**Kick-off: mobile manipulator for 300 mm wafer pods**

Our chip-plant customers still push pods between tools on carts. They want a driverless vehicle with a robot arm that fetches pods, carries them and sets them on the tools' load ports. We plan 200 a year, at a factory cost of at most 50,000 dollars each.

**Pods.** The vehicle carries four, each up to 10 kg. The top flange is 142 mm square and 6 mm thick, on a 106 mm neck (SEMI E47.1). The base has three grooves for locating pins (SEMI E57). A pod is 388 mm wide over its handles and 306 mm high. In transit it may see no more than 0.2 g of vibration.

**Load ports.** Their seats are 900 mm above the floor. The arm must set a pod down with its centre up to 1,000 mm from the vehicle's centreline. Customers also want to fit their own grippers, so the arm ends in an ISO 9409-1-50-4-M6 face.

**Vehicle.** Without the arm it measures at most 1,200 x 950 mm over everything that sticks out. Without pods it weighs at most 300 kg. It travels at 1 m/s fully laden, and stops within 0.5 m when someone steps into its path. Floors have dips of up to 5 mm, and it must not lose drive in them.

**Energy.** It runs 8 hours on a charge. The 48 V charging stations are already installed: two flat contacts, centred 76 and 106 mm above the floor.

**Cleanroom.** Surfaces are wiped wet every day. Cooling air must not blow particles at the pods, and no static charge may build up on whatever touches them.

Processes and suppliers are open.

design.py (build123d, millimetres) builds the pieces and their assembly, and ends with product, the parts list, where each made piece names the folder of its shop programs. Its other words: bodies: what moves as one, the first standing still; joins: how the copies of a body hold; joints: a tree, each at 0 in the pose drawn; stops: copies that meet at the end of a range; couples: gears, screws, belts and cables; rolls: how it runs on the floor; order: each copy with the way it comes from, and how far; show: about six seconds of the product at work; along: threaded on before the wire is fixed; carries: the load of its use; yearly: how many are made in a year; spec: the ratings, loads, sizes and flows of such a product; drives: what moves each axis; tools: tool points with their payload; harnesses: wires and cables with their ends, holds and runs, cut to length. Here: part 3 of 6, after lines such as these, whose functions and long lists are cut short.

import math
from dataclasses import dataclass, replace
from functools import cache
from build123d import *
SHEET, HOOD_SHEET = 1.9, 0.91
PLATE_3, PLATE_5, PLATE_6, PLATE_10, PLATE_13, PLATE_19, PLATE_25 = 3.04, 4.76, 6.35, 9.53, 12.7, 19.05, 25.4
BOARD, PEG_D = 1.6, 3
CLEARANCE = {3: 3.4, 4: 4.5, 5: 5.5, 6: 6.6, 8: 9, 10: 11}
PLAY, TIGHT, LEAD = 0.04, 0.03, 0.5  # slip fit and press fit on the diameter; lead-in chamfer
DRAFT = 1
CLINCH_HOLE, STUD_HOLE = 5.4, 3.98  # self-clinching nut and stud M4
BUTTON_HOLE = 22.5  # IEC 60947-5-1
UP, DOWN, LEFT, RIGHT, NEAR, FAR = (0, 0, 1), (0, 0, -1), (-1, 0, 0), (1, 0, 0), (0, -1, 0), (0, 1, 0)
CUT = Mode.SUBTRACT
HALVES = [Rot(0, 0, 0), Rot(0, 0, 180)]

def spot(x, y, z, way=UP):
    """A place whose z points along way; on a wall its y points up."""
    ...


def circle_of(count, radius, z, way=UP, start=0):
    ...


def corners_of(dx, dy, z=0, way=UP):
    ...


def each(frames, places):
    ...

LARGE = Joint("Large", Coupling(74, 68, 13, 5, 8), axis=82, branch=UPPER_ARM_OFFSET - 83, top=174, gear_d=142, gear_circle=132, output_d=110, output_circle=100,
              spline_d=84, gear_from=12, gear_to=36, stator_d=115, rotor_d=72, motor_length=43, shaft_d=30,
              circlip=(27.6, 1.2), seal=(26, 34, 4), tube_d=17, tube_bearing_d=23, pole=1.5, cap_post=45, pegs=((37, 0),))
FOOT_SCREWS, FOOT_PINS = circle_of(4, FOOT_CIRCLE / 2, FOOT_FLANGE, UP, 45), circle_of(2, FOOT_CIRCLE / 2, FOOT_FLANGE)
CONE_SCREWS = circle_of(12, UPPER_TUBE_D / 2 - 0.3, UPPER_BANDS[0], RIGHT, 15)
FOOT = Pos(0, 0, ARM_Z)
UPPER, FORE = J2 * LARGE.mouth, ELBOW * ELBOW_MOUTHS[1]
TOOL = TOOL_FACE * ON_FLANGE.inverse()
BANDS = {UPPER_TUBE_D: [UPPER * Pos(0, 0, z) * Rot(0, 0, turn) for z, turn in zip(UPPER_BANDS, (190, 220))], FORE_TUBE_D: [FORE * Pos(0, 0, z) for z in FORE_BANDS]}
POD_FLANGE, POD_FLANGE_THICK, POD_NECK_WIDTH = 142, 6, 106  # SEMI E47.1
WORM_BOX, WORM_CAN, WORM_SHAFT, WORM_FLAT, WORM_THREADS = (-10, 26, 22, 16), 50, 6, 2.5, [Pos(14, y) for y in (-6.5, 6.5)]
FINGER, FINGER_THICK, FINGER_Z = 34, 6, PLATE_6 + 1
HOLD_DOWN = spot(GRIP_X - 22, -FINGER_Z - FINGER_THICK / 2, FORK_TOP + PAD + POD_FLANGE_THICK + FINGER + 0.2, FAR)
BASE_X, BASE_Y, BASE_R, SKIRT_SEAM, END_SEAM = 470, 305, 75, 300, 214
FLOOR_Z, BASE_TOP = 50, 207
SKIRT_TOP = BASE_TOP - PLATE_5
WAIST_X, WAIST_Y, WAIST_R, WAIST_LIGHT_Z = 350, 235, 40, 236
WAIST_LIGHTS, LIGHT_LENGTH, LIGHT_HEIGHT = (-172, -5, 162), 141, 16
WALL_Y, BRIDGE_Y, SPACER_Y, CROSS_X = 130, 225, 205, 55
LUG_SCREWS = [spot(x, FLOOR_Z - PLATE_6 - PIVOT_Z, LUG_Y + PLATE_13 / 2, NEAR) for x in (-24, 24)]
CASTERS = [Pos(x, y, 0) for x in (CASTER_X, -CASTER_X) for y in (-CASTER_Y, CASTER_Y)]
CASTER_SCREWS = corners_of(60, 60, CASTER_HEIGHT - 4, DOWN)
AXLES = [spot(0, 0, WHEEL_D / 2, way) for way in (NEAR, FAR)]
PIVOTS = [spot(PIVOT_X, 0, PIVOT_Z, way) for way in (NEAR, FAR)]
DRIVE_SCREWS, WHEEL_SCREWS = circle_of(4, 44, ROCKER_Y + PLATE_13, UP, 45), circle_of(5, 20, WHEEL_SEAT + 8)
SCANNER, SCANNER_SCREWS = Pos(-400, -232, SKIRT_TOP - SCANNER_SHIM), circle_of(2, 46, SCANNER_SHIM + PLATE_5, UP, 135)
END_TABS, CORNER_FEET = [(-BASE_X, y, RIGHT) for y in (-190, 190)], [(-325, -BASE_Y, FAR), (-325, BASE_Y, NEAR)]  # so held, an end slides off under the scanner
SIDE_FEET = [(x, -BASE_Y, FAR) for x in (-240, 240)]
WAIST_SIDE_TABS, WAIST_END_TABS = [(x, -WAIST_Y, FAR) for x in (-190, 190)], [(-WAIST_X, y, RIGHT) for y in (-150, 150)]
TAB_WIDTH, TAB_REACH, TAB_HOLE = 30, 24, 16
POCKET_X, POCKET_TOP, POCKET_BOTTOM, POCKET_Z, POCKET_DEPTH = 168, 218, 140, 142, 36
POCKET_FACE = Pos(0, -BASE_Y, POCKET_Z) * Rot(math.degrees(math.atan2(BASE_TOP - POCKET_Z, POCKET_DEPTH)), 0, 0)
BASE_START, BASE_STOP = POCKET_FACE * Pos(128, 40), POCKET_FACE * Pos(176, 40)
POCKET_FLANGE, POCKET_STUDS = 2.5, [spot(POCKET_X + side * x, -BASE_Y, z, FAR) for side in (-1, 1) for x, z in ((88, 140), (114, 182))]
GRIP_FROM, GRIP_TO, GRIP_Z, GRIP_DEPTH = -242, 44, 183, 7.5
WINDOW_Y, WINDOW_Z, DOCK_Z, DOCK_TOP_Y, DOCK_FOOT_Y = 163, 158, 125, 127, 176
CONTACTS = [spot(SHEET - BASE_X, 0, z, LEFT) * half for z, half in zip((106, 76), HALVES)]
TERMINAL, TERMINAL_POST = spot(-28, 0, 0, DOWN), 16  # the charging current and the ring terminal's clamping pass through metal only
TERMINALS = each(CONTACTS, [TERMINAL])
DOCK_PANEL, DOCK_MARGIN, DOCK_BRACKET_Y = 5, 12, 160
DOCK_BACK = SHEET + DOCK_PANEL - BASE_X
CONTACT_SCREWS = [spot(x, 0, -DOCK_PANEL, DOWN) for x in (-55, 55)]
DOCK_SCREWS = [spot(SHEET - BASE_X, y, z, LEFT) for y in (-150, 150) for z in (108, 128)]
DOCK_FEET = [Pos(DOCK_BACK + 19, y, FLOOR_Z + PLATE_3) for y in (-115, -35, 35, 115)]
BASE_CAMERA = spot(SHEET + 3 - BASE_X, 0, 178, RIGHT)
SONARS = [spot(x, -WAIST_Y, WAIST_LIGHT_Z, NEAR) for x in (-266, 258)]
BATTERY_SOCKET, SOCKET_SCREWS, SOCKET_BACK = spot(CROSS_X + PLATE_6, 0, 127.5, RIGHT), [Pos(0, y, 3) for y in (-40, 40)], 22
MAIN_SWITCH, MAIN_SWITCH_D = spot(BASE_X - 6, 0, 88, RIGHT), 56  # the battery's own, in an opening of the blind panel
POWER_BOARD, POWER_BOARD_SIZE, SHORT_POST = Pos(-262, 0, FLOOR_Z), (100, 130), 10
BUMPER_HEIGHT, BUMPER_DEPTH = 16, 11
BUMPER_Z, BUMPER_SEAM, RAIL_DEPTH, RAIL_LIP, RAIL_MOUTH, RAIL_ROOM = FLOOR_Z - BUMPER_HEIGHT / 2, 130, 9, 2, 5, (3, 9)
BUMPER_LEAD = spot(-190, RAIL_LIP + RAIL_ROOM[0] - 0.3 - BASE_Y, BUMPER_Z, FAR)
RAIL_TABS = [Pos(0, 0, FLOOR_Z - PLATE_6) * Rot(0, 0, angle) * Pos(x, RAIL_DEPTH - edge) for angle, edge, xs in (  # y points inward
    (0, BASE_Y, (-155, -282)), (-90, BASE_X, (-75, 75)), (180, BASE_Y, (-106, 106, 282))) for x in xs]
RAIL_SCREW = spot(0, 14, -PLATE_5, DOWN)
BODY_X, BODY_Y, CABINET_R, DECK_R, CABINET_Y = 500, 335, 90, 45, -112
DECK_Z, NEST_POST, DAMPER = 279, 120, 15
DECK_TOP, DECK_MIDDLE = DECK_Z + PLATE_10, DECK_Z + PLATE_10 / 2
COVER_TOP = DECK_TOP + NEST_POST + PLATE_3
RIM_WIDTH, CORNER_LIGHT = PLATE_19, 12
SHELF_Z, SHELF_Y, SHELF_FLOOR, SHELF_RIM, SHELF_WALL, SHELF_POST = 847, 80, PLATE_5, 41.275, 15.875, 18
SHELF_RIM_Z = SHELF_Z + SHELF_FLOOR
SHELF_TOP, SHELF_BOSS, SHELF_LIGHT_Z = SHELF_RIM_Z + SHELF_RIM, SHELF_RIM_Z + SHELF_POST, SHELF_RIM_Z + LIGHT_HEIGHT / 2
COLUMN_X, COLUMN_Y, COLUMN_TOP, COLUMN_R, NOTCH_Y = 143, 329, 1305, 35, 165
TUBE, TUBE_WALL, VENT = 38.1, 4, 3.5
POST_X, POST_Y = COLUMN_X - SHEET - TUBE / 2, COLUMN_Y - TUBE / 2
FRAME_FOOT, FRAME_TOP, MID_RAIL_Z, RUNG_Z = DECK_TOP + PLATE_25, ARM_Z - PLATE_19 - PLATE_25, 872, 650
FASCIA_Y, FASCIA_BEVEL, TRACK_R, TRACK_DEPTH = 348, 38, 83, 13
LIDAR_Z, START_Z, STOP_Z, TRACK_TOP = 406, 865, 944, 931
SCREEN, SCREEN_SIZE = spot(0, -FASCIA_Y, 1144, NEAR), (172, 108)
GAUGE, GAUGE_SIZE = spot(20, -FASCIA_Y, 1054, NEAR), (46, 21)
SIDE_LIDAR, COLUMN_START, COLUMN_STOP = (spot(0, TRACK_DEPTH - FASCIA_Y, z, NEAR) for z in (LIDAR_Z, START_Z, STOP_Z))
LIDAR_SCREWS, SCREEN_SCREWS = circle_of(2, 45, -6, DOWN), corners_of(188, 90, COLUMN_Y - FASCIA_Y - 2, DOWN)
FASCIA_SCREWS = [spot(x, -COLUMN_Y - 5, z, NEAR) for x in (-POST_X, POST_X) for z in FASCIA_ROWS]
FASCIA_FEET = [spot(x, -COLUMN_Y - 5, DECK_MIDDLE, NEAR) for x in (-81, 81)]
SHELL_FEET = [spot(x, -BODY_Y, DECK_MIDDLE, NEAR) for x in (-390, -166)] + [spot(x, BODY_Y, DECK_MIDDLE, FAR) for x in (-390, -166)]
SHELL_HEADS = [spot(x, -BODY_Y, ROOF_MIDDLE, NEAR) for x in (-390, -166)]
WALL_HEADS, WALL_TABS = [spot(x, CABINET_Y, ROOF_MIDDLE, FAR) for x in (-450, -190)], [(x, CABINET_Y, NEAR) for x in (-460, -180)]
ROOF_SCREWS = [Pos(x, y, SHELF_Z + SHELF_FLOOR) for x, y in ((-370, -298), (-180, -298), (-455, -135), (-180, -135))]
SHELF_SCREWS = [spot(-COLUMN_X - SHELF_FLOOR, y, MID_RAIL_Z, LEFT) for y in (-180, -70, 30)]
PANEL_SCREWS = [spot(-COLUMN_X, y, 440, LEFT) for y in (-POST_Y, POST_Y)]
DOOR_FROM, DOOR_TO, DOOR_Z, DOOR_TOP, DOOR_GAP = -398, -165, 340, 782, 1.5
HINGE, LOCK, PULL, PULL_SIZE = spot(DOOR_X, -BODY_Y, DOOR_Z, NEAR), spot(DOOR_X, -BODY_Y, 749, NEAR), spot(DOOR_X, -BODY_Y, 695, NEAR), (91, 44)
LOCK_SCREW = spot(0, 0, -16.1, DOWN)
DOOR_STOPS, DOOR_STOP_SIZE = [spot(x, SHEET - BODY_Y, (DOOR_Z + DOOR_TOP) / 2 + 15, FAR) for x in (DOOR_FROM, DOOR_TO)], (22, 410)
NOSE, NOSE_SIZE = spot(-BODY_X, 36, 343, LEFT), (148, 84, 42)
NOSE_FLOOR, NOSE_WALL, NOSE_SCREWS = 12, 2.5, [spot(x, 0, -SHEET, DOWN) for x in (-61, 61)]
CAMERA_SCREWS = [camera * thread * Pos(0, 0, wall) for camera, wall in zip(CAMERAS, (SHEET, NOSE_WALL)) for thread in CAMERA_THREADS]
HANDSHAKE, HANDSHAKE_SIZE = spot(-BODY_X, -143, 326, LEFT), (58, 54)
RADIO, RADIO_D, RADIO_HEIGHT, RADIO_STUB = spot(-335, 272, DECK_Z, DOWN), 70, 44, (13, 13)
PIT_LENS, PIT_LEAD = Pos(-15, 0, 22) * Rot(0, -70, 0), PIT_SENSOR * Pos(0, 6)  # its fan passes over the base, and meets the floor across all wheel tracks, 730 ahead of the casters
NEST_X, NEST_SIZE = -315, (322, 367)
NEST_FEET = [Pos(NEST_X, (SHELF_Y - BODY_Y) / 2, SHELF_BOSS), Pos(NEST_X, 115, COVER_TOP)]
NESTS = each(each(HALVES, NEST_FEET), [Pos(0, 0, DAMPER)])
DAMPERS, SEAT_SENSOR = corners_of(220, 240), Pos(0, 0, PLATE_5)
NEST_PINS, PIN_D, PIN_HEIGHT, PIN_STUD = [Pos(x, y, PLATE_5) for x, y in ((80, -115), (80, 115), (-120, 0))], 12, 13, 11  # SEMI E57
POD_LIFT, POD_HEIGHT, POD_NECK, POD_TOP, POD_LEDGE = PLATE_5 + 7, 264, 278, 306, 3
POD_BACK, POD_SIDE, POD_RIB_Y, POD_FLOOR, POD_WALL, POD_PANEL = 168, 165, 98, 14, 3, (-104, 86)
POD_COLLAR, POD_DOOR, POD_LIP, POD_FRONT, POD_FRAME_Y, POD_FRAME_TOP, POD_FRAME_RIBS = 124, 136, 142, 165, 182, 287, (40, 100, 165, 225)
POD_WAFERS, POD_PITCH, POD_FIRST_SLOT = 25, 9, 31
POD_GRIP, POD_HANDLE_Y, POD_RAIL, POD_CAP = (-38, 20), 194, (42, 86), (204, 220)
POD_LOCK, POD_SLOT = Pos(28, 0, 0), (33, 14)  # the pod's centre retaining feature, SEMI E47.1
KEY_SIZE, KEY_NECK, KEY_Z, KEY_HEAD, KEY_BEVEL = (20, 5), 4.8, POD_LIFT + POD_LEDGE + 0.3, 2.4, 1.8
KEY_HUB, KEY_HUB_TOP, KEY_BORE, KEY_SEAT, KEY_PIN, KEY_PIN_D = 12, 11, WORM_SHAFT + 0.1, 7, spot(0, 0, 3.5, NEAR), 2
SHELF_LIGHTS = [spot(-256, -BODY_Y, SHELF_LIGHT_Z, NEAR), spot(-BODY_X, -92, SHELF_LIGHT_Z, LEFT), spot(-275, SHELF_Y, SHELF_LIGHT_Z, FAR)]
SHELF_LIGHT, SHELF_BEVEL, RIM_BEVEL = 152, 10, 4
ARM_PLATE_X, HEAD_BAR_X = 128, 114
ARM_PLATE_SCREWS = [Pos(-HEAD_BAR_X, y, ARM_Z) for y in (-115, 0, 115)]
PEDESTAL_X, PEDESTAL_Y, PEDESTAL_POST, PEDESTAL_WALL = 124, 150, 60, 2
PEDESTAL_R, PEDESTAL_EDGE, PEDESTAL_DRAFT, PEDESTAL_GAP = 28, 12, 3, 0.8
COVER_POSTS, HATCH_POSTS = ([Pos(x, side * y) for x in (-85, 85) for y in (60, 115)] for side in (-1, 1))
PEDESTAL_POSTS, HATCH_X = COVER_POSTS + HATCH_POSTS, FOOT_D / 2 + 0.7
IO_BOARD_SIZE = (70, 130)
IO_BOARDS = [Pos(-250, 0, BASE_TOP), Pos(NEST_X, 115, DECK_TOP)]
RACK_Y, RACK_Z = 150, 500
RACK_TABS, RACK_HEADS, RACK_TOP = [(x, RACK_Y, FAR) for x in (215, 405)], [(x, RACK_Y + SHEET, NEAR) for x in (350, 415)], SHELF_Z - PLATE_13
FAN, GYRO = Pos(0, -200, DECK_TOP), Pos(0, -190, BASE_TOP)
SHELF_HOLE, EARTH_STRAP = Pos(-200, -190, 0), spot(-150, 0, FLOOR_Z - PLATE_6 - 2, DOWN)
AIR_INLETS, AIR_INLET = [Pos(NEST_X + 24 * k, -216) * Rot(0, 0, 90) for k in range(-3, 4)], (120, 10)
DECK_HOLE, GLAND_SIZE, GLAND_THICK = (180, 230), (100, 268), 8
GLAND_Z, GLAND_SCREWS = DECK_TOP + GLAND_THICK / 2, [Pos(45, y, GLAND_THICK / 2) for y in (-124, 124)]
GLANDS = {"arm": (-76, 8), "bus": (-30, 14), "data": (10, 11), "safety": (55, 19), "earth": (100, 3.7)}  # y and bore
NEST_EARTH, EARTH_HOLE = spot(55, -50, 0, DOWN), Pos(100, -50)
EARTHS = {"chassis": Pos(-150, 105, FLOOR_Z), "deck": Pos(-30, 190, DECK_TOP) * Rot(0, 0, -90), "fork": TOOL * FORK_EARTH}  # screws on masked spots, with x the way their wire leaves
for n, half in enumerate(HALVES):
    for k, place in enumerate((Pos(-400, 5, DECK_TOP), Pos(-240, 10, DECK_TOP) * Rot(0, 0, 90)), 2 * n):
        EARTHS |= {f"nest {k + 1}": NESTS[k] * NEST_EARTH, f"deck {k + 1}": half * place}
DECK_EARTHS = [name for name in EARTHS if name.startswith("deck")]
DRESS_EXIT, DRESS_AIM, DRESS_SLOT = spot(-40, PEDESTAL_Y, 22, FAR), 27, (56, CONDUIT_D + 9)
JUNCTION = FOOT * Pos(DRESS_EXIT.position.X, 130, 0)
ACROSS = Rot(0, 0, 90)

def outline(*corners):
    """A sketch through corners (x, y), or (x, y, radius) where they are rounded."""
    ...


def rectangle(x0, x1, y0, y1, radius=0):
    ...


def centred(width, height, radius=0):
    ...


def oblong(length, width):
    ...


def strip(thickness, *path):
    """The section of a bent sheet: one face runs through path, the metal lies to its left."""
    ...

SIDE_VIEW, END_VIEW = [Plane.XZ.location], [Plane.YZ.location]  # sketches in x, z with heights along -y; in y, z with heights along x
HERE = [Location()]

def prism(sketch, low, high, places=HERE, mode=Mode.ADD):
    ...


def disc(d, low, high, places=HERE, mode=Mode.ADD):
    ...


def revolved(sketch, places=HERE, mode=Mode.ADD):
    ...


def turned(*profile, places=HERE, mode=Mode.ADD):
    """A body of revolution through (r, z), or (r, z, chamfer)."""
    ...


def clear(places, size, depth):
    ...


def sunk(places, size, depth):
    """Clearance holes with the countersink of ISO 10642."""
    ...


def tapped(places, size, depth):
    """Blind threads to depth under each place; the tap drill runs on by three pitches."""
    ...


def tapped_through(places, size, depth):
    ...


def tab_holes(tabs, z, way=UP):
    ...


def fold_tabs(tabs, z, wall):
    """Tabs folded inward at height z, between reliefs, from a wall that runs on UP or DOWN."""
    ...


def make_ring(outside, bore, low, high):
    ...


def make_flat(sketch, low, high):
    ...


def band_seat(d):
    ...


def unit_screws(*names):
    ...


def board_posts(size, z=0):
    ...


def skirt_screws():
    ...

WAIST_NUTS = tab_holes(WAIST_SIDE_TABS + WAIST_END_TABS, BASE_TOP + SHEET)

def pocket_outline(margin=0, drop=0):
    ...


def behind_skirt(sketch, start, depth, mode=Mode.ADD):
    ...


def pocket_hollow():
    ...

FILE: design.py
def make_button_pocket(drilled=True):
    with BuildPart() as pocket:
        behind_skirt(pocket_outline(2.5, 0.2), SHEET, POCKET_DEPTH + 5)
        prism(centred(800, 300), -60, -4, [POCKET_FACE], CUT)
        prism(rectangle(POCKET_X - POCKET_TOP / 2 - 12, POCKET_X + POCKET_TOP / 2 + 12, POCKET_Z - 14, SKIRT_TOP - 0.3, 3), BASE_Y - SHEET - POCKET_FLANGE, BASE_Y - SHEET, SIDE_VIEW)
        prism(pocket_outline(2.5, 0.2), BASE_Y - SHEET, BASE_Y, SIDE_VIEW)
        add(pocket_hollow(), mode=CUT)
        if drilled:
            disc(BUTTON_HOLE, -5, 1, [BASE_START, BASE_STOP], CUT)
            disc(CLEARANCE[4], 0, 5, POCKET_STUDS, CUT)
    return pocket.part


def grip_outline(left, margin, top):
    return outline((GRIP_FROM + left, GRIP_Z + margin, 6), (GRIP_TO - margin, GRIP_Z + margin, 6), (GRIP_TO - margin, top), (GRIP_FROM + left, top))


def grip_hollow():
    with BuildPart() as hollow:
        behind_skirt(grip_outline(9, 2.6, BASE_TOP + 1), 0, GRIP_DEPTH - 2.5)
    return hollow.part


def make_grip_inset():
    with BuildPart() as inset:
        prism(grip_outline(0.3, 0.3, BASE_TOP), BASE_Y - SHEET, BASE_Y, SIDE_VIEW)
        behind_skirt(grip_outline(6.5, 0.3, BASE_TOP), SHEET, GRIP_DEPTH)
        prism(rectangle(GRIP_FROM - 5, GRIP_TO + 2, GRIP_Z - 12, SKIRT_TOP - 0.3, 3), BASE_Y - SHEET - 2, BASE_Y - SHEET, SIDE_VIEW)
        add(grip_hollow(), mode=CUT)
        prism(outline((-206, 187), (-186, 187), (-182, 193), (-90, 193), (-90, 199), (-206, 199)), BASE_Y - GRIP_DEPTH, BASE_Y, SIDE_VIEW, CUT)
    return inset.part


def make_dock_panel(contacts):
    y = DOCK_FOOT_Y + DOCK_MARGIN
    with BuildPart() as panel:
        prism(rectangle(-y, y, FLOOR_Z, DOCK_Z + DOCK_MARGIN, 3), SHEET - BASE_X, DOCK_BACK, END_VIEW)
        if contacts:
            clear(each(CONTACTS, CONTACT_SCREWS), 5, DOCK_PANEL)
            disc(12, 0, DOCK_PANEL, TERMINALS, CUT)
            sunk(DOCK_SCREWS, 4, DOCK_PANEL)
        else:
            disc(MAIN_SWITCH_D + 2, -10, 10, [HALVES[1] * MAIN_SWITCH], CUT)
    return panel.part


def make_dock_bracket():
    """It backs the dock panel over its full height, and takes the push of docking to the floor plate; the live screws stand free in its holes."""
    with BuildPart() as bracket:
        prism(strip(PLATE_3, (DOCK_BACK, DOCK_Z + DOCK_MARGIN), (DOCK_BACK, FLOOR_Z, 2 * PLATE_3), (DOCK_BACK + 27, FLOOR_Z)), -DOCK_BRACKET_Y, DOCK_BRACKET_Y, SIDE_VIEW)
        disc(20, 0, DOCK_PANEL + PLATE_3, each(CONTACTS, CONTACT_SCREWS) + TERMINALS, CUT)
        tapped_through(DOCK_SCREWS, 4, DOCK_PANEL + PLATE_3)
        disc(CLINCH_HOLE, -PLATE_3, 0, DOCK_FEET, CUT)
    return bracket.part


def make_end_window():
    with BuildPart() as window:
        prism(rectangle(-WINDOW_Y - 10, WINDOW_Y + 10, WINDOW_Z - 12, SKIRT_TOP - 0.3, 2), SHEET - BASE_X, SHEET + 3 - BASE_X, END_VIEW)
        prism(oblong(76, 16), -3, 0, [BASE_CAMERA], CUT)
    return window.part

def make_charging_contact():
    with BuildPart() as contact:
        prism(centred(150, 20, 3), 0, PLATE_6)
        tapped_through([*CONTACT_SCREWS, TERMINAL], 5, 12)
    return contact.part


def make_rating_plate():
    return make_flat(centred(110, 55, 2), 0, 0.61)


def make_waist_lens():
    return make_flat(oblong(LIGHT_LENGTH - 0.6, LIGHT_HEIGHT - 0.6), -SHEET, 3 - SHEET)


def along_the_edge(inset, depth, height, mode=Mode.ADD):
    """A band round one end of the base, inset from the skirts' face; its long leg passes the drive wheel."""
    x, y, r = BASE_X - inset, BASE_Y - inset, BASE_R - inset
    prism(strip(depth, (BUMPER_SEAM - 0.5, y), (-x, y, r), (-x, -y, r), (-BUMPER_SEAM - 0.5, -y)), BUMPER_Z - height / 2, BUMPER_Z + height / 2, mode=mode)


def make_bumper():
    """Its whole back bears on the rail, and its foot is clipped into the rail's slot."""
    with BuildPart() as bumper:
        x, y, r = BASE_X + BUMPER_DEPTH, BASE_Y + BUMPER_DEPTH, BASE_R + BUMPER_DEPTH
        along_the_edge(-BUMPER_DEPTH, BUMPER_DEPTH, BUMPER_HEIGHT)
        fillet([e for e in bumper.edges() if e.length > 20 and (e.geom_type == GeomType.CIRCLE and e.radius > r - 1 or abs(e.center().X) > x - 1 or abs(e.center().Y) > y - 1)], 6)
        along_the_edge(0, RAIL_LIP, RAIL_MOUTH)
        along_the_edge(RAIL_LIP, RAIL_ROOM[0] - 0.3, RAIL_ROOM[1] - 1)
    return bumper.part


def make_bumper_rail():
    """It lies round the floor plate's edge, and is screwed on at both sides of the wheel's cut-out, which it bridges."""
    with BuildPart() as rail:
        along_the_edge(0, RAIL_DEPTH, BUMPER_HEIGHT)
        along_the_edge(0, RAIL_LIP, RAIL_MOUTH, CUT)
        along_the_edge(RAIL_LIP, *RAIL_ROOM, CUT)
        disc(CLEARANCE[4], 0, RAIL_DEPTH, [BUMPER_LEAD], CUT)
    return rail.part


def make_rail_tab():
    with BuildPart() as tab:
        prism(outline((-TAB_WIDTH / 2, 0), (TAB_WIDTH / 2, 0), (TAB_WIDTH / 2, TAB_REACH, 5), (-TAB_WIDTH / 2, TAB_REACH, 5)), -PLATE_5, 0)
        disc(CLEARANCE[6], -PLATE_5, 0, [RAIL_SCREW], CUT)
    return tab.part


def waist_lights():
    return [spot(x, -WAIST_Y, WAIST_LIGHT_Z, NEAR) for x in WAIST_LIGHTS] + [spot(-WAIST_X, y, WAIST_LIGHT_Z, LEFT) for y in (-84, 84)]


def make_waist_side():
    with BuildPart() as panel:
        prism(rectangle(0.5 - SKIRT_SEAM, SKIRT_SEAM - 0.5, -WAIST_Y, SHEET - WAIST_Y), BASE_TOP, DECK_Z - 1)
        prism(oblong(LIGHT_LENGTH, LIGHT_HEIGHT), -SHEET, 0, waist_lights()[:3], CUT)
        disc(18.5, -SHEET, 0, SONARS, CUT)
        fold_tabs(WAIST_SIDE_TABS, BASE_TOP, UP)
        disc(CLINCH_HOLE, -SHEET, 0, WAIST_NUTS[:2], CUT)
    return panel.part


def make_waist_end():
    seam = -SKIRT_SEAM - 0.5
    with BuildPart() as panel:
        prism(strip(SHEET, (seam, WAIST_Y), (-WAIST_X, WAIST_Y, WAIST_R), (-WAIST_X, -WAIST_Y, WAIST_R), (seam, -WAIST_Y)), BASE_TOP, DECK_Z - 1)
        prism(oblong(LIGHT_LENGTH, LIGHT_HEIGHT), -SHEET, 0, waist_lights()[3:], CUT)
        fold_tabs(WAIST_END_TABS, BASE_TOP, UP)
        disc(CLINCH_HOLE, -SHEET, 0, WAIST_NUTS[2:], CUT)
    return panel.part


# ================================================================ body frame
def corner_strip(cabinet, inset, thickness, beyond=0):
    """The plan of what follows the body's corner, inset from its outer face."""
    x, y = inset - BODY_X, BODY_Y - inset
    if cabinet:
        return strip(thickness, (x, beyond - 170), (x, -y, CABINET_R - inset), (beyond - 406, -y))
    return strip(thickness, (beyond - 410, y), (x, y, DECK_R - inset), (x, 255 - beyond))


def make_deck_plate():
    x, y = BODY_X - SHEET, BODY_Y - SHEET
    with BuildPart() as plate:
        prism(outline((-x, -y, CABINET_R - SHEET), (x, -y, DECK_R - SHEET), (x, y, CABINET_R - SHEET), (-x, y, DECK_R - SHEET)), DECK_Z, DECK_TOP)
        for cutout in (corner_strip(True, 0, 9, 0.5), corner_strip(False, 0, 9, 0.5), rectangle(-COLUMN_X - 0.5, COLUMN_X + 0.5, -BODY_Y, -COLUMN_Y)):
            prism(cutout, DECK_Z, DECK_TOP, HALVES, CUT)
        prism(centred(*DECK_HOLE, 20), DECK_Z, DECK_TOP, mode=CUT)
        tapped_through(each(HALVES, each([Pos(0, 0, GLAND_Z)], GLAND_SCREWS)) + [EARTHS[name] for name in DECK_EARTHS], 4, 20)
        prism(centred(104, 70, 10), -PLATE_10, 0, [FAN * Pos(0, 12)], CUT)
        disc(16, -PLATE_10, 0, each(HALVES, [RADIO]), CUT)
        disc(14, -PLATE_10, 0, each(HALVES, [PIT_LEAD]), CUT)
        clear(corners_of(2 * POST_X, 2 * SPACER_Y, DECK_TOP), 10, PLATE_10)
        tapped(each(HALVES, SHELL_FEET + FASCIA_FEET), 4, 14)
        tapped_through(each(HALVES, each([NEST_FEET[1]], DAMPERS)), 6, 140)
        tapped_through(each(HALVES, tab_holes(WALL_TABS, DECK_TOP) + unit_screws("Radio", "Pit sensor")) + tab_holes(RACK_TABS, DECK_TOP) + unit_screws("Arm controller", "Filter fan"), 4, 12)
        tapped_through(each(HALVES, each(IO_BOARDS[1:], board_posts(IO_BOARD_SIZE))), 3, PLATE_10)
    return plate.part


def make_gland_plate():
    """Two halves close round the harnesses and shut the deck's hole, so that the fan's exhaust cannot come back up."""
    with BuildPart() as plate:
        x, y = GLAND_SIZE[0], GLAND_SIZE[1] / 2
        prism(outline((0.1, -y), (x, -y, 8), (x, y, 8), (0.1, y)), -GLAND_THICK / 2, GLAND_THICK / 2)
        for y, bore in GLANDS.values():
            disc(bore, -GLAND_THICK, GLAND_THICK, [Pos(0, y)], CUT)
        clear(GLAND_SCREWS, 4, GLAND_THICK)
    return plate.part


def make_deck_spacer():
    return make_ring(31.75, 12.7, 0, DECK_Z - BASE_TOP)


def make_frame_sill():
    with BuildPart() as sill:
        prism(centred(TUBE, 2 * COLUMN_Y), 0, PLATE_25)
        clear([Pos(0, y, PLATE_25) for y in (-SPACER_Y, SPACER_Y)], 10, PLATE_25)
    return sill.part


def square_tube(low, high, places=HERE):
    prism(centred(TUBE, TUBE, TUBE_WALL + 1), low, high, places)
    prism(centred(TUBE - 2 * TUBE_WALL, TUBE - 2 * TUBE_WALL, 1), low, high, places, CUT)


def make_frame_post(side):
    """side: -1 for the post beside the cabinet, 1 for that beside the low deck."""
    with BuildPart() as post:
        square_tube(FRAME_FOOT, FRAME_TOP, [Pos(-POST_X, side * POST_Y)])
        tapped_through(each(HALVES, FASCIA_SCREWS) + PANEL_SCREWS, 4, 10)
    return post.part


def make_frame_rail(for_shelf):
    with BuildPart() as rail:
        square_tube(TUBE / 2 - POST_Y, POST_Y - TUBE / 2, SIDE_VIEW)
        if for_shelf:
            tapped_through(each([Pos(POST_X, 0, -MID_RAIL_Z)], SHELF_SCREWS), 4, 14)
        else:
            disc(VENT, -TUBE, 0, mode=CUT)
    return rail.part


def make_frame_rung():
    with BuildPart() as rung:
        square_tube(TUBE / 2 - POST_X, POST_X - TUBE / 2, END_VIEW)
        disc(VENT, -TUBE, 0, mode=CUT)
    return rung.part


def make_head_bar():
    with BuildPart() as bar:
        prism(centred(TUBE, 2 * NOTCH_Y - 2), FRAME_TOP, FRAME_TOP + PLATE_25, [Pos(-HEAD_BAR_X, 0)])
        tapped_through(ARM_PLATE_SCREWS, 8, 50)
    return bar.part


def make_arm_plate():
    with BuildPart() as plate:
        prism(centred(2 * ARM_PLATE_X, 2 * NOTCH_Y - 2, 10), -PLATE_19, 0)
        disc(70, -PLATE_19, 0, mode=CUT)
        disc(20, -PLATE_19, 0, [FOOT.inverse() * JUNCTION], CUT)
        tapped(each([FOOT.inverse()], unit_screws("Cable junction")), 4, 10)
        sunk(each([FOOT.inverse()], each(HALVES, ARM_PLATE_SCREWS)), 8, PLATE_19)
        tapped_through(FOOT_SCREWS, 8, 35)
        disc(8 - TIGHT, -35, 0, FOOT_PINS, CUT)
        tapped(PEDESTAL_POSTS, 4, 8)
    return plate.part


RACK_HEAD_SCREWS = tab_holes(RACK_HEADS, SHELF_Z + SHELF_FLOOR)
RACK_NUTS = each(unit_screws("Computer", "Safety controller", "Network switch"), [spot(0, 0, -2 - SHEET, DOWN)]) + tab_holes(RACK_HEADS, RACK_TOP - SHEET, DOWN)


def make_cabinet_roof():
    x, y = SHEET - BODY_X, SHEET - BODY_Y
    with BuildPart() as roof:
        prism(outline((x, y, CABINET_R - SHEET), (-COLUMN_X - 1, y), (-COLUMN_X - 1, CABINET_Y - SHEET), (x, CABINET_Y - SHEET)), SHELF_Z - PLATE_13, SHELF_Z)
        prism(rectangle(-440, -165, -285, -148, 20), SHELF_Z - PLATE_13, SHELF_Z, mode=CUT)
        tapped(SHELL_HEADS + WALL_HEADS, 4, 14)
        tapped_through(ROOF_SCREWS, 5, 20)
        clear(each(HALVES[1:], RACK_HEAD_SCREWS), 4, 20)
    return roof.part


def make_electronics_plate():
    with BuildPart() as plate:
        prism(outline((165, DECK_TOP), (450, DECK_TOP), (450, RACK_TOP), (320, RACK_TOP), (270, RACK_Z + 200, 20), (165, RACK_Z + 200, 10)), -RACK_Y - SHEET, -RACK_Y, SIDE_VIEW)
        fold_tabs(RACK_TABS, DECK_TOP, UP)
        fold_tabs(RACK_HEADS, RACK_TOP, DOWN)
        clear(tab_holes(RACK_TABS, DECK_TOP + SHEET), 4, SHEET)
        disc(CLINCH_HOLE, -SHEET, 0, RACK_NUTS, CUT)
    return plate.part


# ================================================================ body covers
def make_body_shell():
    """One sheet round the cabinet, the vehicle's end and the low deck."""
    seam = -COLUMN_X - 0.7
    with BuildPart() as shell:
        prism(strip(SHEET, (seam, BODY_Y), (-BODY_X, BODY_Y, DECK_R), (-BODY_X, -BODY_Y, CABINET_R), (seam, -BODY_Y)), DECK_Z - 2, SHELF_Z)
        prism(rectangle(-BODY_X - 1, 0, CABINET_Y, BODY_Y + 1), COVER_TOP, SHELF_Z, mode=CUT)
        for cabinet in (True, False):
            prism(corner_strip(cabinet, -1, 5, 0.5), DECK_Z - 2, DECK_Z - 2 + CORNER_LIGHT, mode=CUT)
        prism(rectangle(DOOR_FROM, DOOR_TO, DOOR_Z - 2.2, DOOR_TOP, 3), BODY_Y - SHEET, BODY_Y, SIDE_VIEW, CUT)
        prism(centred(HANDSHAKE_SIZE[0] - 4, HANDSHAKE_SIZE[1] - 4, 3.5), -SHEET, 0, [HANDSHAKE], CUT)
        disc(30, -SHEET, 0, [NOSE], CUT)
        clear(each([NOSE], NOSE_SCREWS), 4, SHEET)
        clear(SHELL_FEET + SHELL_HEADS, 4, SHEET)
    return shell.part


def make_cabinet_wall():
    with BuildPart() as wall:
        prism(rectangle(SHEET + 0.3 - BODY_X, -COLUMN_X - 0.3, CABINET_Y - SHEET, CABINET_Y), DECK_TOP, SHELF_Z)
        prism(rectangle(-430, -210, DECK_TOP + 15, COVER_TOP - 15, 15), -CABINET_Y, SHEET - CABINET_Y, SIDE_VIEW, CUT)
        fold_tabs(WALL_TABS, DECK_TOP, UP)
        clear(tab_holes(WALL_TABS, DECK_TOP + SHEET) + WALL_HEADS, 4, SHEET)
    return wall.part


def make_door():
    with BuildPart() as door:
        prism(rectangle(DOOR_FROM + DOOR_GAP, DOOR_TO - DOOR_GAP, DOOR_Z + 2.2, DOOR_TOP - DOOR_GAP, 2), BODY_Y - SHEET, BODY_Y, SIDE_VIEW)
        prism(centred(PULL_SIZE[0] - 4, PULL_SIZE[1] - 4, 3.5), -SHEET, 0, [PULL], CUT)
        disc(19.4, -SHEET, 0, [LOCK], CUT)
    return door.part


def make_door_stop():
    """It lies behind one side of the opening, and the shut door rests on it."""
    return make_flat(centred(*DOOR_STOP_SIZE, 3), 0, SHEET)


def make_hinge_leaf(side):
    """side: -1 for the leaf on the shell, which carries the pin, 1 for that on the door."""
    spans = [(-100, -60.1), (60.1, 100)] if side < 0 else [(-60, 60)]
    with BuildPart() as leaf:
        prism(rectangle(spans[0][0], spans[-1][1], *sorted((side * 2.2, side * 22))), -SHEET - 1.5, -SHEET)
        for low, high in spans:
            disc(4, low, high, END_VIEW)
            prism(rectangle(low, high, *sorted((side * 0.8, side * 2))), -SHEET - 1.5, 0)
            prism(rectangle(low, high, *sorted((side * 0.8, side * 3))), -SHEET - 1.5, -SHEET)
        disc(2 if side < 0 else 2.06, -100, 100, END_VIEW, Mode.ADD if side < 0 else CUT)
    return leaf.part


def make_lock_barrel():
    with BuildPart() as barrel:
        turned((6.03, -14), (9.5, -14), (9.5, 0), (14, 0), (14, 4, 2), (6.03, 4))
    return barrel.part


def make_lock_cam():
    with BuildPart() as cam:
        disc(12, -14.1, 4)
        prism(centred(7, 7), -16, 0)
        prism(centred(2, 8), 0, 4, mode=CUT)
        tapped_through([LOCK_SCREW], 4, 10)
    return cam.part


def make_lock_tongue():
    with BuildPart() as tongue:
        prism(strip(2, (-8, -16.1), (24, -16.1), (24, -SHEET - 2.4), (42, -SHEET - 2.4)), -8, 8, END_VIEW)
        prism(centred(7.06, 7.06), -17, 0, mode=CUT)
    return tongue.part


def make_column_panel():
    with BuildPart() as panel:
        prism(strip(SHEET, (-0.3, COLUMN_TOP), (-COLUMN_X, COLUMN_TOP, COLUMN_R), (-COLUMN_X, COVER_TOP - PLATE_3)), 0.3 - COLUMN_Y, COLUMN_Y - 0.3, SIDE_VIEW)
        prism(rectangle(-COLUMN_X - 1, 0, -NOTCH_Y, NOTCH_Y), COLUMN_TOP - COLUMN_R, COLUMN_TOP, mode=CUT)
        clear(PANEL_SCREWS, 4, SHEET)
        clear(SHELF_SCREWS, 4, 10)
    return panel.part


def make_fascia():
    def shield(inset, radius):
        x, top = COLUMN_X - inset, COLUMN_TOP - inset
        return outline((-x, DECK_Z - 2), (x, DECK_Z - 2), (x, top, radius), (-x, top, radius))

    def track(radius):
        return Pos(0, (LIDAR_Z + TRACK_TOP) / 2) * Rot(0, 0, 90) * oblong(TRACK_TOP - LIDAR_Z + 2 * radius, 2 * radius)

    with BuildPart() as fascia:
        prism(shield(0, COLUMN_R), COLUMN_Y, BODY_Y, SIDE_VIEW)
        loft([Plane.XZ.offset(BODY_Y) * shield(0, COLUMN_R), Plane.XZ.offset(FASCIA_Y) * shield(FASCIA_BEVEL, 30)], ruled=True)
        extrude(Plane.XZ.offset(FASCIA_Y) * track(TRACK_R), -TRACK_DEPTH, taper=45, mode=CUT)
        prism(centred(*SCREEN_SIZE, 3.5), -20, 0, [SCREEN], CUT)
        prism(centred(GAUGE_SIZE[0] - 4, GAUGE_SIZE[1] - 4, 3.5), -20, 0, [GAUGE], CUT)
        disc(BUTTON_HOLE, -7, 0, [COLUMN_START, COLUMN_STOP, SIDE_LIDAR], CUT)
        clear(FASCIA_SCREWS + FASCIA_FEET + each([SIDE_LIDAR], LIDAR_SCREWS), 4, 6)
        disc(9, 0, 15, FASCIA_SCREWS + FASCIA_FEET, CUT)
        tapped(each([SCREEN], SCREEN_SCREWS), 4, 11)
    return fascia.part


def shelf_rim_screws():
    x, near, far = SHELF_WALL / 2 - BODY_X, SHELF_WALL / 2 - BODY_Y, SHELF_Y - SHELF_WALL / 2
    return [spot(*p, SHELF_Z, DOWN) for p in ((-163, near), (-380, near), (x, -215), (x, 10), (-410, far), (-163, far))]


def shelf_plan(beyond=0):
    return strip(SHELF_WALL, (beyond - COLUMN_X - 0.3, SHELF_Y), (-BODY_X, SHELF_Y, DECK_R), (-BODY_X, -BODY_Y, CABINET_R), (beyond - COLUMN_X - 0.3, -BODY_Y))


def make_shelf_rim():
    with BuildPart() as rim:
        prism(shelf_plan(), SHELF_RIM_Z, SHELF_TOP)
        outer = rim.edges().group_by(Axis.Z)[-1].filter_by(lambda e: all(min(v.X + BODY_X, v.Y + BODY_Y, SHELF_Y - v.Y) < 0.01 for v in e.vertices()))
        chamfer(outer, SHELF_BEVEL)
        prism(centred(SHELF_LIGHT, LIGHT_HEIGHT), -SHELF_WALL, 0, SHELF_LIGHTS, CUT)
        tapped(shelf_rim_screws(), 4, 17)
    return rim.part


def make_shelf():
    """The floor under the rim, with a flange folded up against the column."""
    near, far, root = SHELF_WALL + 5 - BODY_Y, SHELF_Y - SHELF_WALL - 5, -COLUMN_X - 13
    with BuildPart() as shelf:
        prism(outline((-BODY_X, -BODY_Y, CABINET_R), (-COLUMN_X - 0.3, -BODY_Y), (-COLUMN_X - 0.3, SHELF_Y), (-BODY_X, SHELF_Y, DECK_R)), SHELF_Z, SHELF_RIM_Z)
        prism(rectangle(root, 0, near - 5, far + 5), SHELF_Z, SHELF_RIM_Z, mode=CUT)
        prism(strip(SHELF_FLOOR, (root, SHELF_Z), (-COLUMN_X, SHELF_Z, 12), (-COLUMN_X, SHELF_TOP)), -far, -near, SIDE_VIEW)
        disc(40, SHELF_Z, SHELF_RIM_Z, [SHELF_HOLE], CUT)
        prism(oblong(*AIR_INLET), SHELF_Z, SHELF_RIM_Z, AIR_INLETS, CUT)
        tapped_through(each(NEST_FEET[:1], DAMPERS), 6, SHELF_BOSS - SHELF_Z)
        sunk(shelf_rim_screws(), 4, SHELF_FLOOR)
        clear(ROOF_SCREWS, 5, SHELF_FLOOR)
        clear(each(HALVES[1:], RACK_HEAD_SCREWS) + SHELF_SCREWS, 4, SHELF_FLOOR)
    return shelf.part


def make_shelf_lens():
    return make_flat(centred(SHELF_LIGHT - 0.2, LIGHT_HEIGHT - 0.2, 1), -7.5, 0.5)


def make_corner_lens(cabinet):
    return make_flat(corner_strip(cabinet, 0, 6), DECK_Z - 2, DECK_Z - 2 + CORNER_LIGHT)


def make_shelf_strip():
    inset = SHELF_WALL
    x, near, far = inset - BODY_X, inset - BODY_Y, SHELF_Y - inset
    return make_flat(strip(2, (-190, far), (x, far, DECK_R - inset), (x, near, CABINET_R - inset), (-172, near)), SHELF_LIGHT_Z - 6, SHELF_LIGHT_Z + 6)


def rim_screws():
    x, y = RIM_WIDTH / 2 - BODY_X, BODY_Y - RIM_WIDTH / 2
    return [spot(*p, COVER_TOP - PLATE_3, DOWN) for p in ((x, -80), (x, 240), (-420, y), (-175, y))]


def make_deck_cover():
    x, y = SHEET + 0.3 - BODY_X, BODY_Y - SHEET - 0.3
    with BuildPart() as cover:
        prism(outline((x, CABINET_Y + 0.3), (-COLUMN_X - 0.3, CABINET_Y + 0.3), (-COLUMN_X - 0.3, y), (x, y, DECK_R - SHEET)), COVER_TOP - PLATE_3, COVER_TOP)
        clear(each(NEST_FEET[1:], DAMPERS), 6, PLATE_3)
        clear(rim_screws(), 4, PLATE_3)
        prism(rectangle(-16, 115, -16, 16, 12), -PLATE_3, 0, NEST_FEET[1:], CUT)
        disc(16, -PLATE_3, 0, [NEST_FEET[1] * EARTH_HOLE], CUT)
    return cover.part


def rim_plan(beyond=0):
    return strip(RIM_WIDTH, (beyond - COLUMN_X - 0.7, BODY_Y), (-BODY_X, BODY_Y, DECK_R), (-BODY_X, CABINET_Y + 0.3 - beyond))


def make_deck_rim():
    with BuildPart() as rim:
        prism(rim_plan(), COVER_TOP, COVER_TOP + PLATE_25)
        chamfer([e for e in rim.edges().group_by(Axis.Z)[-1] if e.length > RIM_WIDTH + 1], RIM_BEVEL)
        tapped(rim_screws(), 4, 12)
    return rim.part


def make_nest():
    x, y = NEST_SIZE[0] / 2, NEST_SIZE[1] / 2
    with BuildPart() as nest:
        prism(outline((-x, -y, 67), (x, -y, 8), (x, y, 8), (-x, y, 22)), 0, PLATE_5)
        sunk(each([Pos(0, 0, PLATE_5)], DAMPERS), 6, PLATE_5)
        tapped_through(NEST_PINS, 6, PLATE_5)
        disc(18.5, -PLATE_5, 0, [SEAT_SENSOR], CUT)
        disc(KEY_HUB + 1, 0, PLATE_5, [POD_LOCK], CUT)
        prism(oblong(KEY_SIZE[0] + 3, KEY_SIZE[1] + 2), 0, PLATE_5, [POD_LOCK * ACROSS], CUT)
        tapped_through([NEST_EARTH], 4, PLATE_5)
        sunk(each([POD_LOCK * Pos(0, 0, PLATE_5)], WORM_THREADS), 3, PLATE_5)
    return nest.part


def make_pod_lock_key():
    """Drawn open. Its head is lower than the nest's pins, and so narrow and bevelled that a pod which slides down the pins never meets it."""
    r, flat, hub, bore, top = KEY_SIZE[0] / 2, KEY_SIZE[1] / 2, KEY_HUB / 2, KEY_BORE / 2, KEY_Z + KEY_HEAD
    with BuildPart() as key:
        turned((0, KEY_SEAT + 0.6 * bore), (bore, KEY_SEAT), (bore, 0.5), (hub, 0.5, 0.3), (hub, KEY_HUB_TOP), (KEY_NECK / 2, KEY_HUB_TOP), (KEY_NECK / 2, KEY_Z), (r, KEY_Z), (r, top, KEY_BEVEL), (0, top))
        prism(outline((flat, KEY_Z), (r, KEY_Z), (r, top), (flat - KEY_BEVEL, top), (flat, top - KEY_BEVEL)), -r, r, each(HALVES, END_VIEW), CUT)
        disc(KEY_PIN_D, -hub, hub, [KEY_PIN], CUT)
    return key.part


def make_pod_lock_shaft():
    with BuildPart() as shaft:
        turned((0, -12), ((WORM_SHAFT - PLAY) / 2, -12), ((WORM_SHAFT - PLAY) / 2, KEY_SEAT - 0.3, LEAD), (0, KEY_SEAT - 0.3))
        disc(KEY_PIN_D, -WORM_SHAFT, WORM_SHAFT, [KEY_PIN], CUT)
    return shaft.part


def make_nest_pin():
    r = PIN_D / 2
    with BuildPart() as pin:
        revolved(outline((0, -PIN_STUD), (2.4, -PIN_STUD), (3, 0.6 - PIN_STUD), (3, -2), (2.3, -2), (2.3, 0), (r, 0), (r, PIN_HEIGHT, 5), (0, PIN_HEIGHT)))
    return pin.part


def make_damper():
    with BuildPart() as damper:
        turned((0, -10), (3, -10), (3, 0), (10, 0), (10, DAMPER), (3, DAMPER), (3, DAMPER - 8), (0, DAMPER - 8))
    return damper.part


def nose_body(wall=0):
    """The sensor housing's outside, or with a wall the room behind it."""
    w, h, depth = NOSE_SIZE
    with BuildPart() as body:
        loft([centred(w - 2 * wall, h - 2 * wall, 4 - wall), Pos(0, 0, depth - wall) * centred(w - 2 - 2 * wall, h - 19 - 2 * wall, 4 - wall)], ruled=True)
        extrude(Pos(0, 0, depth) * centred(w - 38 + 2 * wall, h - 40 + 2 * wall, 6 + wall), NOSE_FLOOR - wall - depth, taper=DRAFT, mode=CUT)
    return body.part


def make_sensor_housing():
    with BuildPart() as housing:
        add(nose_body())
        add(nose_body(NOSE_WALL), mode=CUT)
        turned((0, -SHEET), (4.6, -SHEET), (5.2, -NOSE_SIZE[2]), (0, -NOSE_SIZE[2]), places=NOSE_SCREWS)
        turned((0, 0), (2.5, 0), (2.5, -SHEET - 9), (2.2, 1 - NOSE_SIZE[2]), (0, 1 - NOSE_SIZE[2]), places=NOSE_SCREWS, mode=CUT)
        disc(30, 0, NOSE_FLOOR, mode=CUT)
        turned((0, 0), (1.8, 0), (1.7, -NOSE_WALL), (0, -NOSE_WALL), places=each([NOSE.inverse()], CAMERA_SCREWS[2:]), mode=CUT)
    return housing.part


def pedestal_body(wall=0, below=0):
    """The pedestal cover's outside, or with a wall the tool that it is drawn over."""
    height, draft = PEDESTAL_POST + PEDESTAL_WALL - wall, PEDESTAL_DRAFT
    grown = below * math.tan(math.radians(draft)) - wall
    with BuildPart() as body:
        extrude(Pos(0, 0, -below) * centred(2 * (PEDESTAL_X + grown), 2 * (PEDESTAL_Y + grown), PEDESTAL_R + grown), height + below, taper=draft)
        fillet(body.edges().group_by(Axis.Z)[-1], PEDESTAL_EDGE - wall)
    return body.part


def hatch_opening(inset=0):
    return rectangle(inset - HATCH_X, HATCH_X - inset, inset, PEDESTAL_Y + 15, 6 - inset)


def make_pedestal_cover():
    """With the hatch off, it slides away past the foot, under the mounted arm."""
    with BuildPart() as cover:
        add(pedestal_body())
        add(pedestal_body(PEDESTAL_WALL), mode=CUT)
        prism(centred(3 * PEDESTAL_X, 3 * PEDESTAL_Y), 0, PEDESTAL_GAP, mode=CUT)
        disc(2 * LARGE.r + 3, 0, 70, mode=CUT)
        prism(hatch_opening(), 0, 70, mode=CUT)
        disc(CLEARANCE[4], 0, 70, COVER_POSTS, CUT)
    return cover.part


def make_pedestal_hatch():
    """It closes the cover's far side over the cable junction; its notch is open below, so that it lifts off the tool cable's conduit."""
    top, lean = PEDESTAL_POST + SHEET, math.tan(math.radians(PEDESTAL_DRAFT))
    with BuildPart() as hatch:
        prism(strip(SHEET, (PEDESTAL_Y - PEDESTAL_GAP * lean, PEDESTAL_GAP), (PEDESTAL_Y - top * lean, top, PEDESTAL_EDGE), (0, top)), -HATCH_X, HATCH_X, END_VIEW)
        prism(hatch_opening(0.5), 0, 70, mode=Mode.INTERSECT)
        disc(2 * LARGE.r + 3, 0, 70, mode=CUT)
        disc(CLEARANCE[4], 0, 70, HATCH_POSTS, CUT)
        prism(rectangle(-DRESS_SLOT[0] / 2, DRESS_SLOT[0] / 2, -top, DRESS_SLOT[1] / 2, 5), -10, 2, [DRESS_EXIT * Rot(-PEDESTAL_DRAFT, 0, 0)], CUT)
    return hatch.part


# ================================================================ wafer pods
def pod_plan(inset=0):
    """The bowed back, its two slanted corners, the sides, and the flare toward the door."""
    half = [(inset - POD_BACK + 10, POD_RIB_Y), (inset - POD_BACK + 15, 124 - inset / 2, 10), (inset / 2 + POD_PANEL[0] - 4, POD_SIDE - inset, 10),
            (POD_PANEL[1] + 16, POD_SIDE - inset, 20), (POD_COLLAR + 2, POD_SIDE + 6 - inset)]
    return outline((inset - POD_BACK, 0, 400), *[(x, -y, *r) for x, y, *r in half], *half[::-1])


def pod_frame(inset=0):
    return rectangle(inset - POD_FRAME_Y, POD_FRAME_Y - inset, inset, POD_FRAME_TOP - inset, 26 - inset)


def pod_window():
    return rectangle(*POD_PANEL, POD_FLOOR + 9, POD_HEIGHT - 9, 3)

def pod_slots(x, y):
    return [Pos(x, y, POD_FIRST_SLOT + POD_PITCH * k) for k in range(POD_WAFERS)]


def make_pod_shell():
    """The door faces +x; three V-grooves rest on the nest's pins (SEMI E57), and a slot lets in the lock's key, which a quarter turn brings over the slot's ledges."""
    with BuildPart() as pod:
        prism(pod_plan(), POD_FLOOR, POD_HEIGHT)
        ends = pod.edges().group_by(Axis.Z)
        fillet([e for e in ends[0] + ends[-1] if e.center().X < POD_COLLAR], 5)
        prism(pod_frame(7), POD_COLLAR, POD_LIP, END_VIEW)
        prism(pod_frame(), POD_LIP, POD_FRONT, END_VIEW)
        prism(pod_frame(-1) - pod_frame(3), POD_LIP + 5, POD_FRONT - 5, END_VIEW, CUT)
        for side in (-1, 1):
            prism(Pos(0, side * POD_RIB_Y) * rectangle(-POD_BACK - 8, 14 - POD_BACK, -8, 8, 6), POD_FLOOR - 3, POD_HEIGHT + 4)
            prism(outline((POD_PANEL[1] + 16, side * (POD_SIDE - 1)), (POD_LIP, side * (POD_SIDE - 1)), (POD_LIP, side * (POD_FRAME_Y - 1))), -1.5, 1.5, [Pos(0, 0, z) for z in POD_FRAME_RIBS])
            prism(rectangle(POD_LIP, POD_FRONT, *sorted((side * 70, side * 125)), 2), POD_FRAME_TOP - 4, POD_FRAME_TOP + 3)
            with Locations(*pod_slots(6 - POD_BACK, side * 45)):
                Box(10, 24, 5)
        prism(outline((-145, -45, 12), (20, -142, 30), (POD_LIP, -142), (POD_LIP, 142), (20, 142, 30), (-145, 45, 12)), 0, POD_FLOOR)
        prism(centred(POD_NECK_WIDTH - 8, POD_NECK_WIDTH - 8, 12), POD_HEIGHT, POD_NECK)
        prism(pod_plan(POD_WALL), POD_FLOOR + POD_WALL, POD_HEIGHT - POD_WALL, mode=CUT)
        prism(rectangle(POD_WALL - POD_SIDE, POD_SIDE - POD_WALL, POD_FLOOR + POD_WALL, POD_HEIGHT - POD_WALL), POD_COLLAR, POD_FRONT, END_VIEW, CUT)
        prism(pod_frame(10), POD_DOOR, POD_FRONT, END_VIEW, CUT)
        prism(pod_window(), -POD_SIDE - 1, POD_SIDE + 1, SIDE_VIEW, CUT)
        for x, y, _ in (pin.position for pin in NEST_PINS):
            prism(outline((-9.08, 0), (9.08, 0), (0, 9.08)), -15, 15, [spot(x, y, 0, (x, y, 0))], CUT)
        prism(oblong(*POD_SLOT), 0, POD_LEDGE, [POD_LOCK], CUT)
        disc(POD_SLOT[0] + 1, POD_LEDGE, 10, [POD_LOCK], CUT)
    return pod.part


def make_pod_door():
    """Two latch key slots and two registration holes (SEMI E62)."""
    with BuildPart() as door:
        prism(pod_frame(10.5), POD_DOOR, POD_FRONT - 1, END_VIEW)
        for side in (-1, 1):
            latch = [spot(POD_FRONT - 1, side * 72, POD_FRAME_TOP / 2, RIGHT)]
            disc(64, -2, 0, latch, CUT)
            prism(centred(5, 14), -9, 0, latch, CUT)
            disc(9, -10, 0, [spot(POD_FRONT - 1, side * 140, POD_FRAME_TOP / 2 + side * 110, RIGHT)], CUT)
    return door.part


def make_pod_side():
    """The wafer support that is moulded into one side of the shell, with its handle: an upright grip under a cap, on a lifting rail."""
    start, end = POD_GRIP
    with BuildPart() as side:
        prism(pod_window(), -POD_SIDE, POD_WALL - POD_SIDE, SIDE_VIEW)
        prism(outline((POD_PANEL[0] + 4, POD_SIDE - POD_WALL), (POD_PANEL[0] + 4, 112), (-40, 144, 100), (40, 144, 100), (POD_PANEL[1] - 4, POD_SIDE - POD_WALL)), -1, 1, pod_slots(0, 0))
        for low, high in ((POD_PANEL[0] + 4, start - 5), (end + 5, POD_PANEL[1] - 4)):
            with Locations(*pod_slots((low + high) / 2, POD_SIDE)):
                Box(high - low, 3, 4, mode=CUT)
        prism(outline((start, POD_SIDE), (start + 5, POD_HANDLE_Y - 3, 9), (end - 5, POD_HANDLE_Y - 3, 9), (end, POD_SIDE)), POD_RAIL[0], POD_CAP[0])
        prism(oblong(POD_CAP[0] - POD_RAIL[1] - 24, 20), -8, 0, [spot((start + end) / 2, POD_HANDLE_Y - 3, (POD_CAP[0] + POD_RAIL[1]) / 2, FAR) * ACROSS], CUT)
        loft([Pos(0, 0, POD_CAP[0]) * outline((start - 3, POD_SIDE), (start + 1, POD_HANDLE_Y, 11), (end - 1, POD_HANDLE_Y, 11), (end + 3, POD_SIDE)),
              Pos(0, 0, POD_CAP[1]) * outline((start + 3, POD_SIDE), (start + 8, POD_SIDE + 12, 6), (end - 8, POD_SIDE + 12, 6), (end - 3, POD_SIDE))], ruled=True)
        prism(outline((start - 2, POD_SIDE), (start + 2, POD_HANDLE_Y - 2, 10), (end, POD_HANDLE_Y - 2, 20), (POD_PANEL[1] + 10, POD_SIDE + 16, 8), (POD_PANEL[1] + 12, POD_SIDE)), *POD_RAIL)
    return side.part


def make_pod_other_side():
    with BuildPart() as side:
        add(mirror(make_pod_side(), Plane.XZ, mode=Mode.PRIVATE))
    return side.part


def make_pod_card_holder():
    with BuildPart() as holder:
        prism(outline((-30, 0, 2), (30, 0, 2), (30, 48, 2), (18, 48, 2), (18, 40, 2), (-18, 40, 2), (-18, 48, 2), (-30, 48, 2)), -POD_BACK - 4, -POD_BACK - 1, END_VIEW)
        prism(rectangle(-26, 26, 2, 8), -POD_BACK - 1, -145, END_VIEW)
    return holder.part


def make_pod_flange():
    edge, under = POD_FLANGE / 2, POD_TOP - POD_FLANGE_THICK
    with BuildPart() as flange:
        prism(centred(POD_NECK_WIDTH, POD_NECK_WIDTH, 16), POD_NECK, under)
        prism(centred(58, under - POD_NECK - 6, 2), -3, 0, circle_of(4, POD_NECK_WIDTH / 2, (POD_NECK + under) / 2, RIGHT), CUT)
        prism(outline(*[(x * (edge - a), y * (edge - b), 4) for x, y, a, b in ((1, 1, 0, 12), (1, 1, 12, 0), (-1, 1, 12, 0), (-1, 1, 0, 12),
                                                                               (-1, -1, 0, 12), (-1, -1, 12, 0), (1, -1, 12, 0), (1, -1, 0, 12))]), under, POD_TOP)
        prism(centred(POD_FLANGE - 18, POD_FLANGE - 18, 12), POD_TOP - 2, POD_TOP, mode=CUT)
        disc(68, under, POD_TOP)
        prism(outline((edge - 5, 0), (edge + 1, -6), (edge + 1, 6)), under, POD_TOP, each(circle_of(4, 0, 0), [Pos(0, 0), Pos(0, 32)]), CUT)
        turned((0, POD_TOP), (17, POD_TOP), (5, POD_TOP - 12), (0, POD_TOP - 12), mode=CUT)
    return flange.part


# ================================================================ fasteners and assembly
def both(*places):
    return each(HALVES, places)


def raised(places, z):
    return each(places, [Pos(0, 0, z)])


BOARD_POSTS = each([POWER_BOARD], board_posts(POWER_BOARD_SIZE)) + each(both(*IO_BOARDS), board_posts(IO_BOARD_SIZE))
CLAMPS = [band * band_seat(d) for d, bands in BANDS.items() for band in bands]
SPACERS = corners_of(2 * POST_X, 2 * SPACER_Y)
POD_LOCKS, PODS = each(NESTS, [POD_LOCK]), raised(NESTS[::2], POD_LIFT)
SHAFT_ENDS = [TOOL * HOLD_DOWN * Pos(0, 0, FINGER_Z + FINGER_THICK)]
SCREWS = {  # standard, size, length, places; all in the arm, the tool, the frame and the running gear are set with thread locker
    "Caster screw": ("ISO4762", 6, 12, each(CASTERS, CASTER_SCREWS)),
    "Drive screw": ("ISO4762", 6, 20, each(AXLES, DRIVE_SCREWS)),
    "Wheel screw": ("ISO4762", 6, 16, each(AXLES, WHEEL_SCREWS)),
    "Pivot screw": ("ISO7380-2", 8, 16, each(PIVOTS, [spot(0, 0, WALL_Y, DOWN)])),
    "Lug screw": ("ISO4762", 6, 20, each(PIVOTS, LUG_SCREWS)),
    "Lock screw": ("ISO7380", 4, 8, both(LOCK * LOCK_SCREW)),
    "Strap screw": ("ISO7380", 4, 8, [EARTH_STRAP]),
    "Board screw": ("ISO4762", 3, 6, raised(BOARD_POSTS, SHORT_POST + BOARD)),
    "Scanner screw": ("ISO10642", 4, 12, both(*each([SCANNER], SCANNER_SCREWS))),
    "Skirt screw": ("ISO10642", 4, 10, both(*skirt_screws())),
    "Skirt foot screw": ("ISO7380", 4, 12, both(*tab_holes(SIDE_FEET + CORNER_FEET, FLOOR_Z - PLATE_6, DOWN))),
    "Rail screw": ("ISO7380", 5, 10, both(*each(RAIL_TABS, [RAIL_SCREW]))),
    "Earth screw": ("ISO7380", 4, 6, list(EARTHS.values())),
    "Gland screw": ("ISO7380", 4, 16, both(*raised(GLAND_SCREWS, GLAND_Z))),
    "Contact screw": ("ISO7380", 5, 10, each(CONTACTS, CONTACT_SCREWS)),
    "Terminal screw": ("ISO7380", 5, 8, raised(TERMINALS, TERMINAL_POST)),
    "Dock screw": ("ISO10642", 4, 10, DOCK_SCREWS),
    "Dock foot screw": ("ISO7380", 4, 12, each(DOCK_FEET, [spot(0, 0, -PLATE_3 - PLATE_6, DOWN)])),
    "Socket screw": ("ISO4762", 4, 10, each([BATTERY_SOCKET], SOCKET_SCREWS)),
    "Waist screw": ("ISO7380", 4, 10, both(*tab_holes(WAIST_SIDE_TABS + WAIST_END_TABS, SKIRT_TOP, DOWN))),
    "Frame bolt": ("ISO4762", 10, 130, raised(SPACERS, FRAME_FOOT)),
    "Wall foot screw": ("ISO7380", 4, 10, both(*tab_holes(WALL_TABS, DECK_TOP + SHEET))),
    "Wall head screw": ("ISO7380", 4, 10, both(*WALL_HEADS)),
    "Rack screw": ("ISO7380", 4, 10, tab_holes(RACK_TABS, DECK_TOP + SHEET)),
    "Rack head screw": ("ISO4762", 4, 25, RACK_HEAD_SCREWS),
    "Camera screw": ("ISO4762", 3, 6, both(*CAMERA_SCREWS)),
    "Panel screw": ("ISO7380", 4, 8, both(*PANEL_SCREWS)),
    "Shelf screw": ("ISO4762", 4, 12, both(*SHELF_SCREWS)),
    "Shelf rim screw": ("ISO10642", 4, 16, both(*shelf_rim_screws())),
    "Roof screw": ("ISO4762", 5, 12, both(*ROOF_SCREWS)),
    "Rim screw": ("ISO7380", 4, 10, both(*rim_screws())),
    "Nest screw": ("ISO10642", 6, 12, each(NESTS, raised(DAMPERS, PLATE_5))),
    "Shell screw": ("ISO7380", 4, 10, both(*SHELL_FEET, *SHELL_HEADS)),
    "Housing screw": ("ISO7380", 4, 8, both(*each([NOSE], NOSE_SCREWS))),
    "Fascia screw": ("ISO4762", 4, 12, both(*FASCIA_SCREWS, *FASCIA_FEET)),
    "Lidar screw": ("ISO4762", 4, 12, both(*each([SIDE_LIDAR], LIDAR_SCREWS))),
    "Screen screw": ("ISO4762", 4, 10, both(*each([SCREEN], SCREEN_SCREWS))),
    "Arm plate screw": ("ISO10642", 8, 35, both(*ARM_PLATE_SCREWS)),
    "Foot screw": ("ISO4762", 8, 30, each([FOOT], FOOT_SCREWS)),
    "Pedestal screw": ("ISO7380", 4, 8, each([FOOT], raised(COVER_POSTS, PEDESTAL_POST + PEDESTAL_WALL) + raised(HATCH_POSTS, PEDESTAL_POST + SHEET))),
    "Cone screw": ("ISO10642", 4, 12, each([UPPER], CONE_SCREWS)),
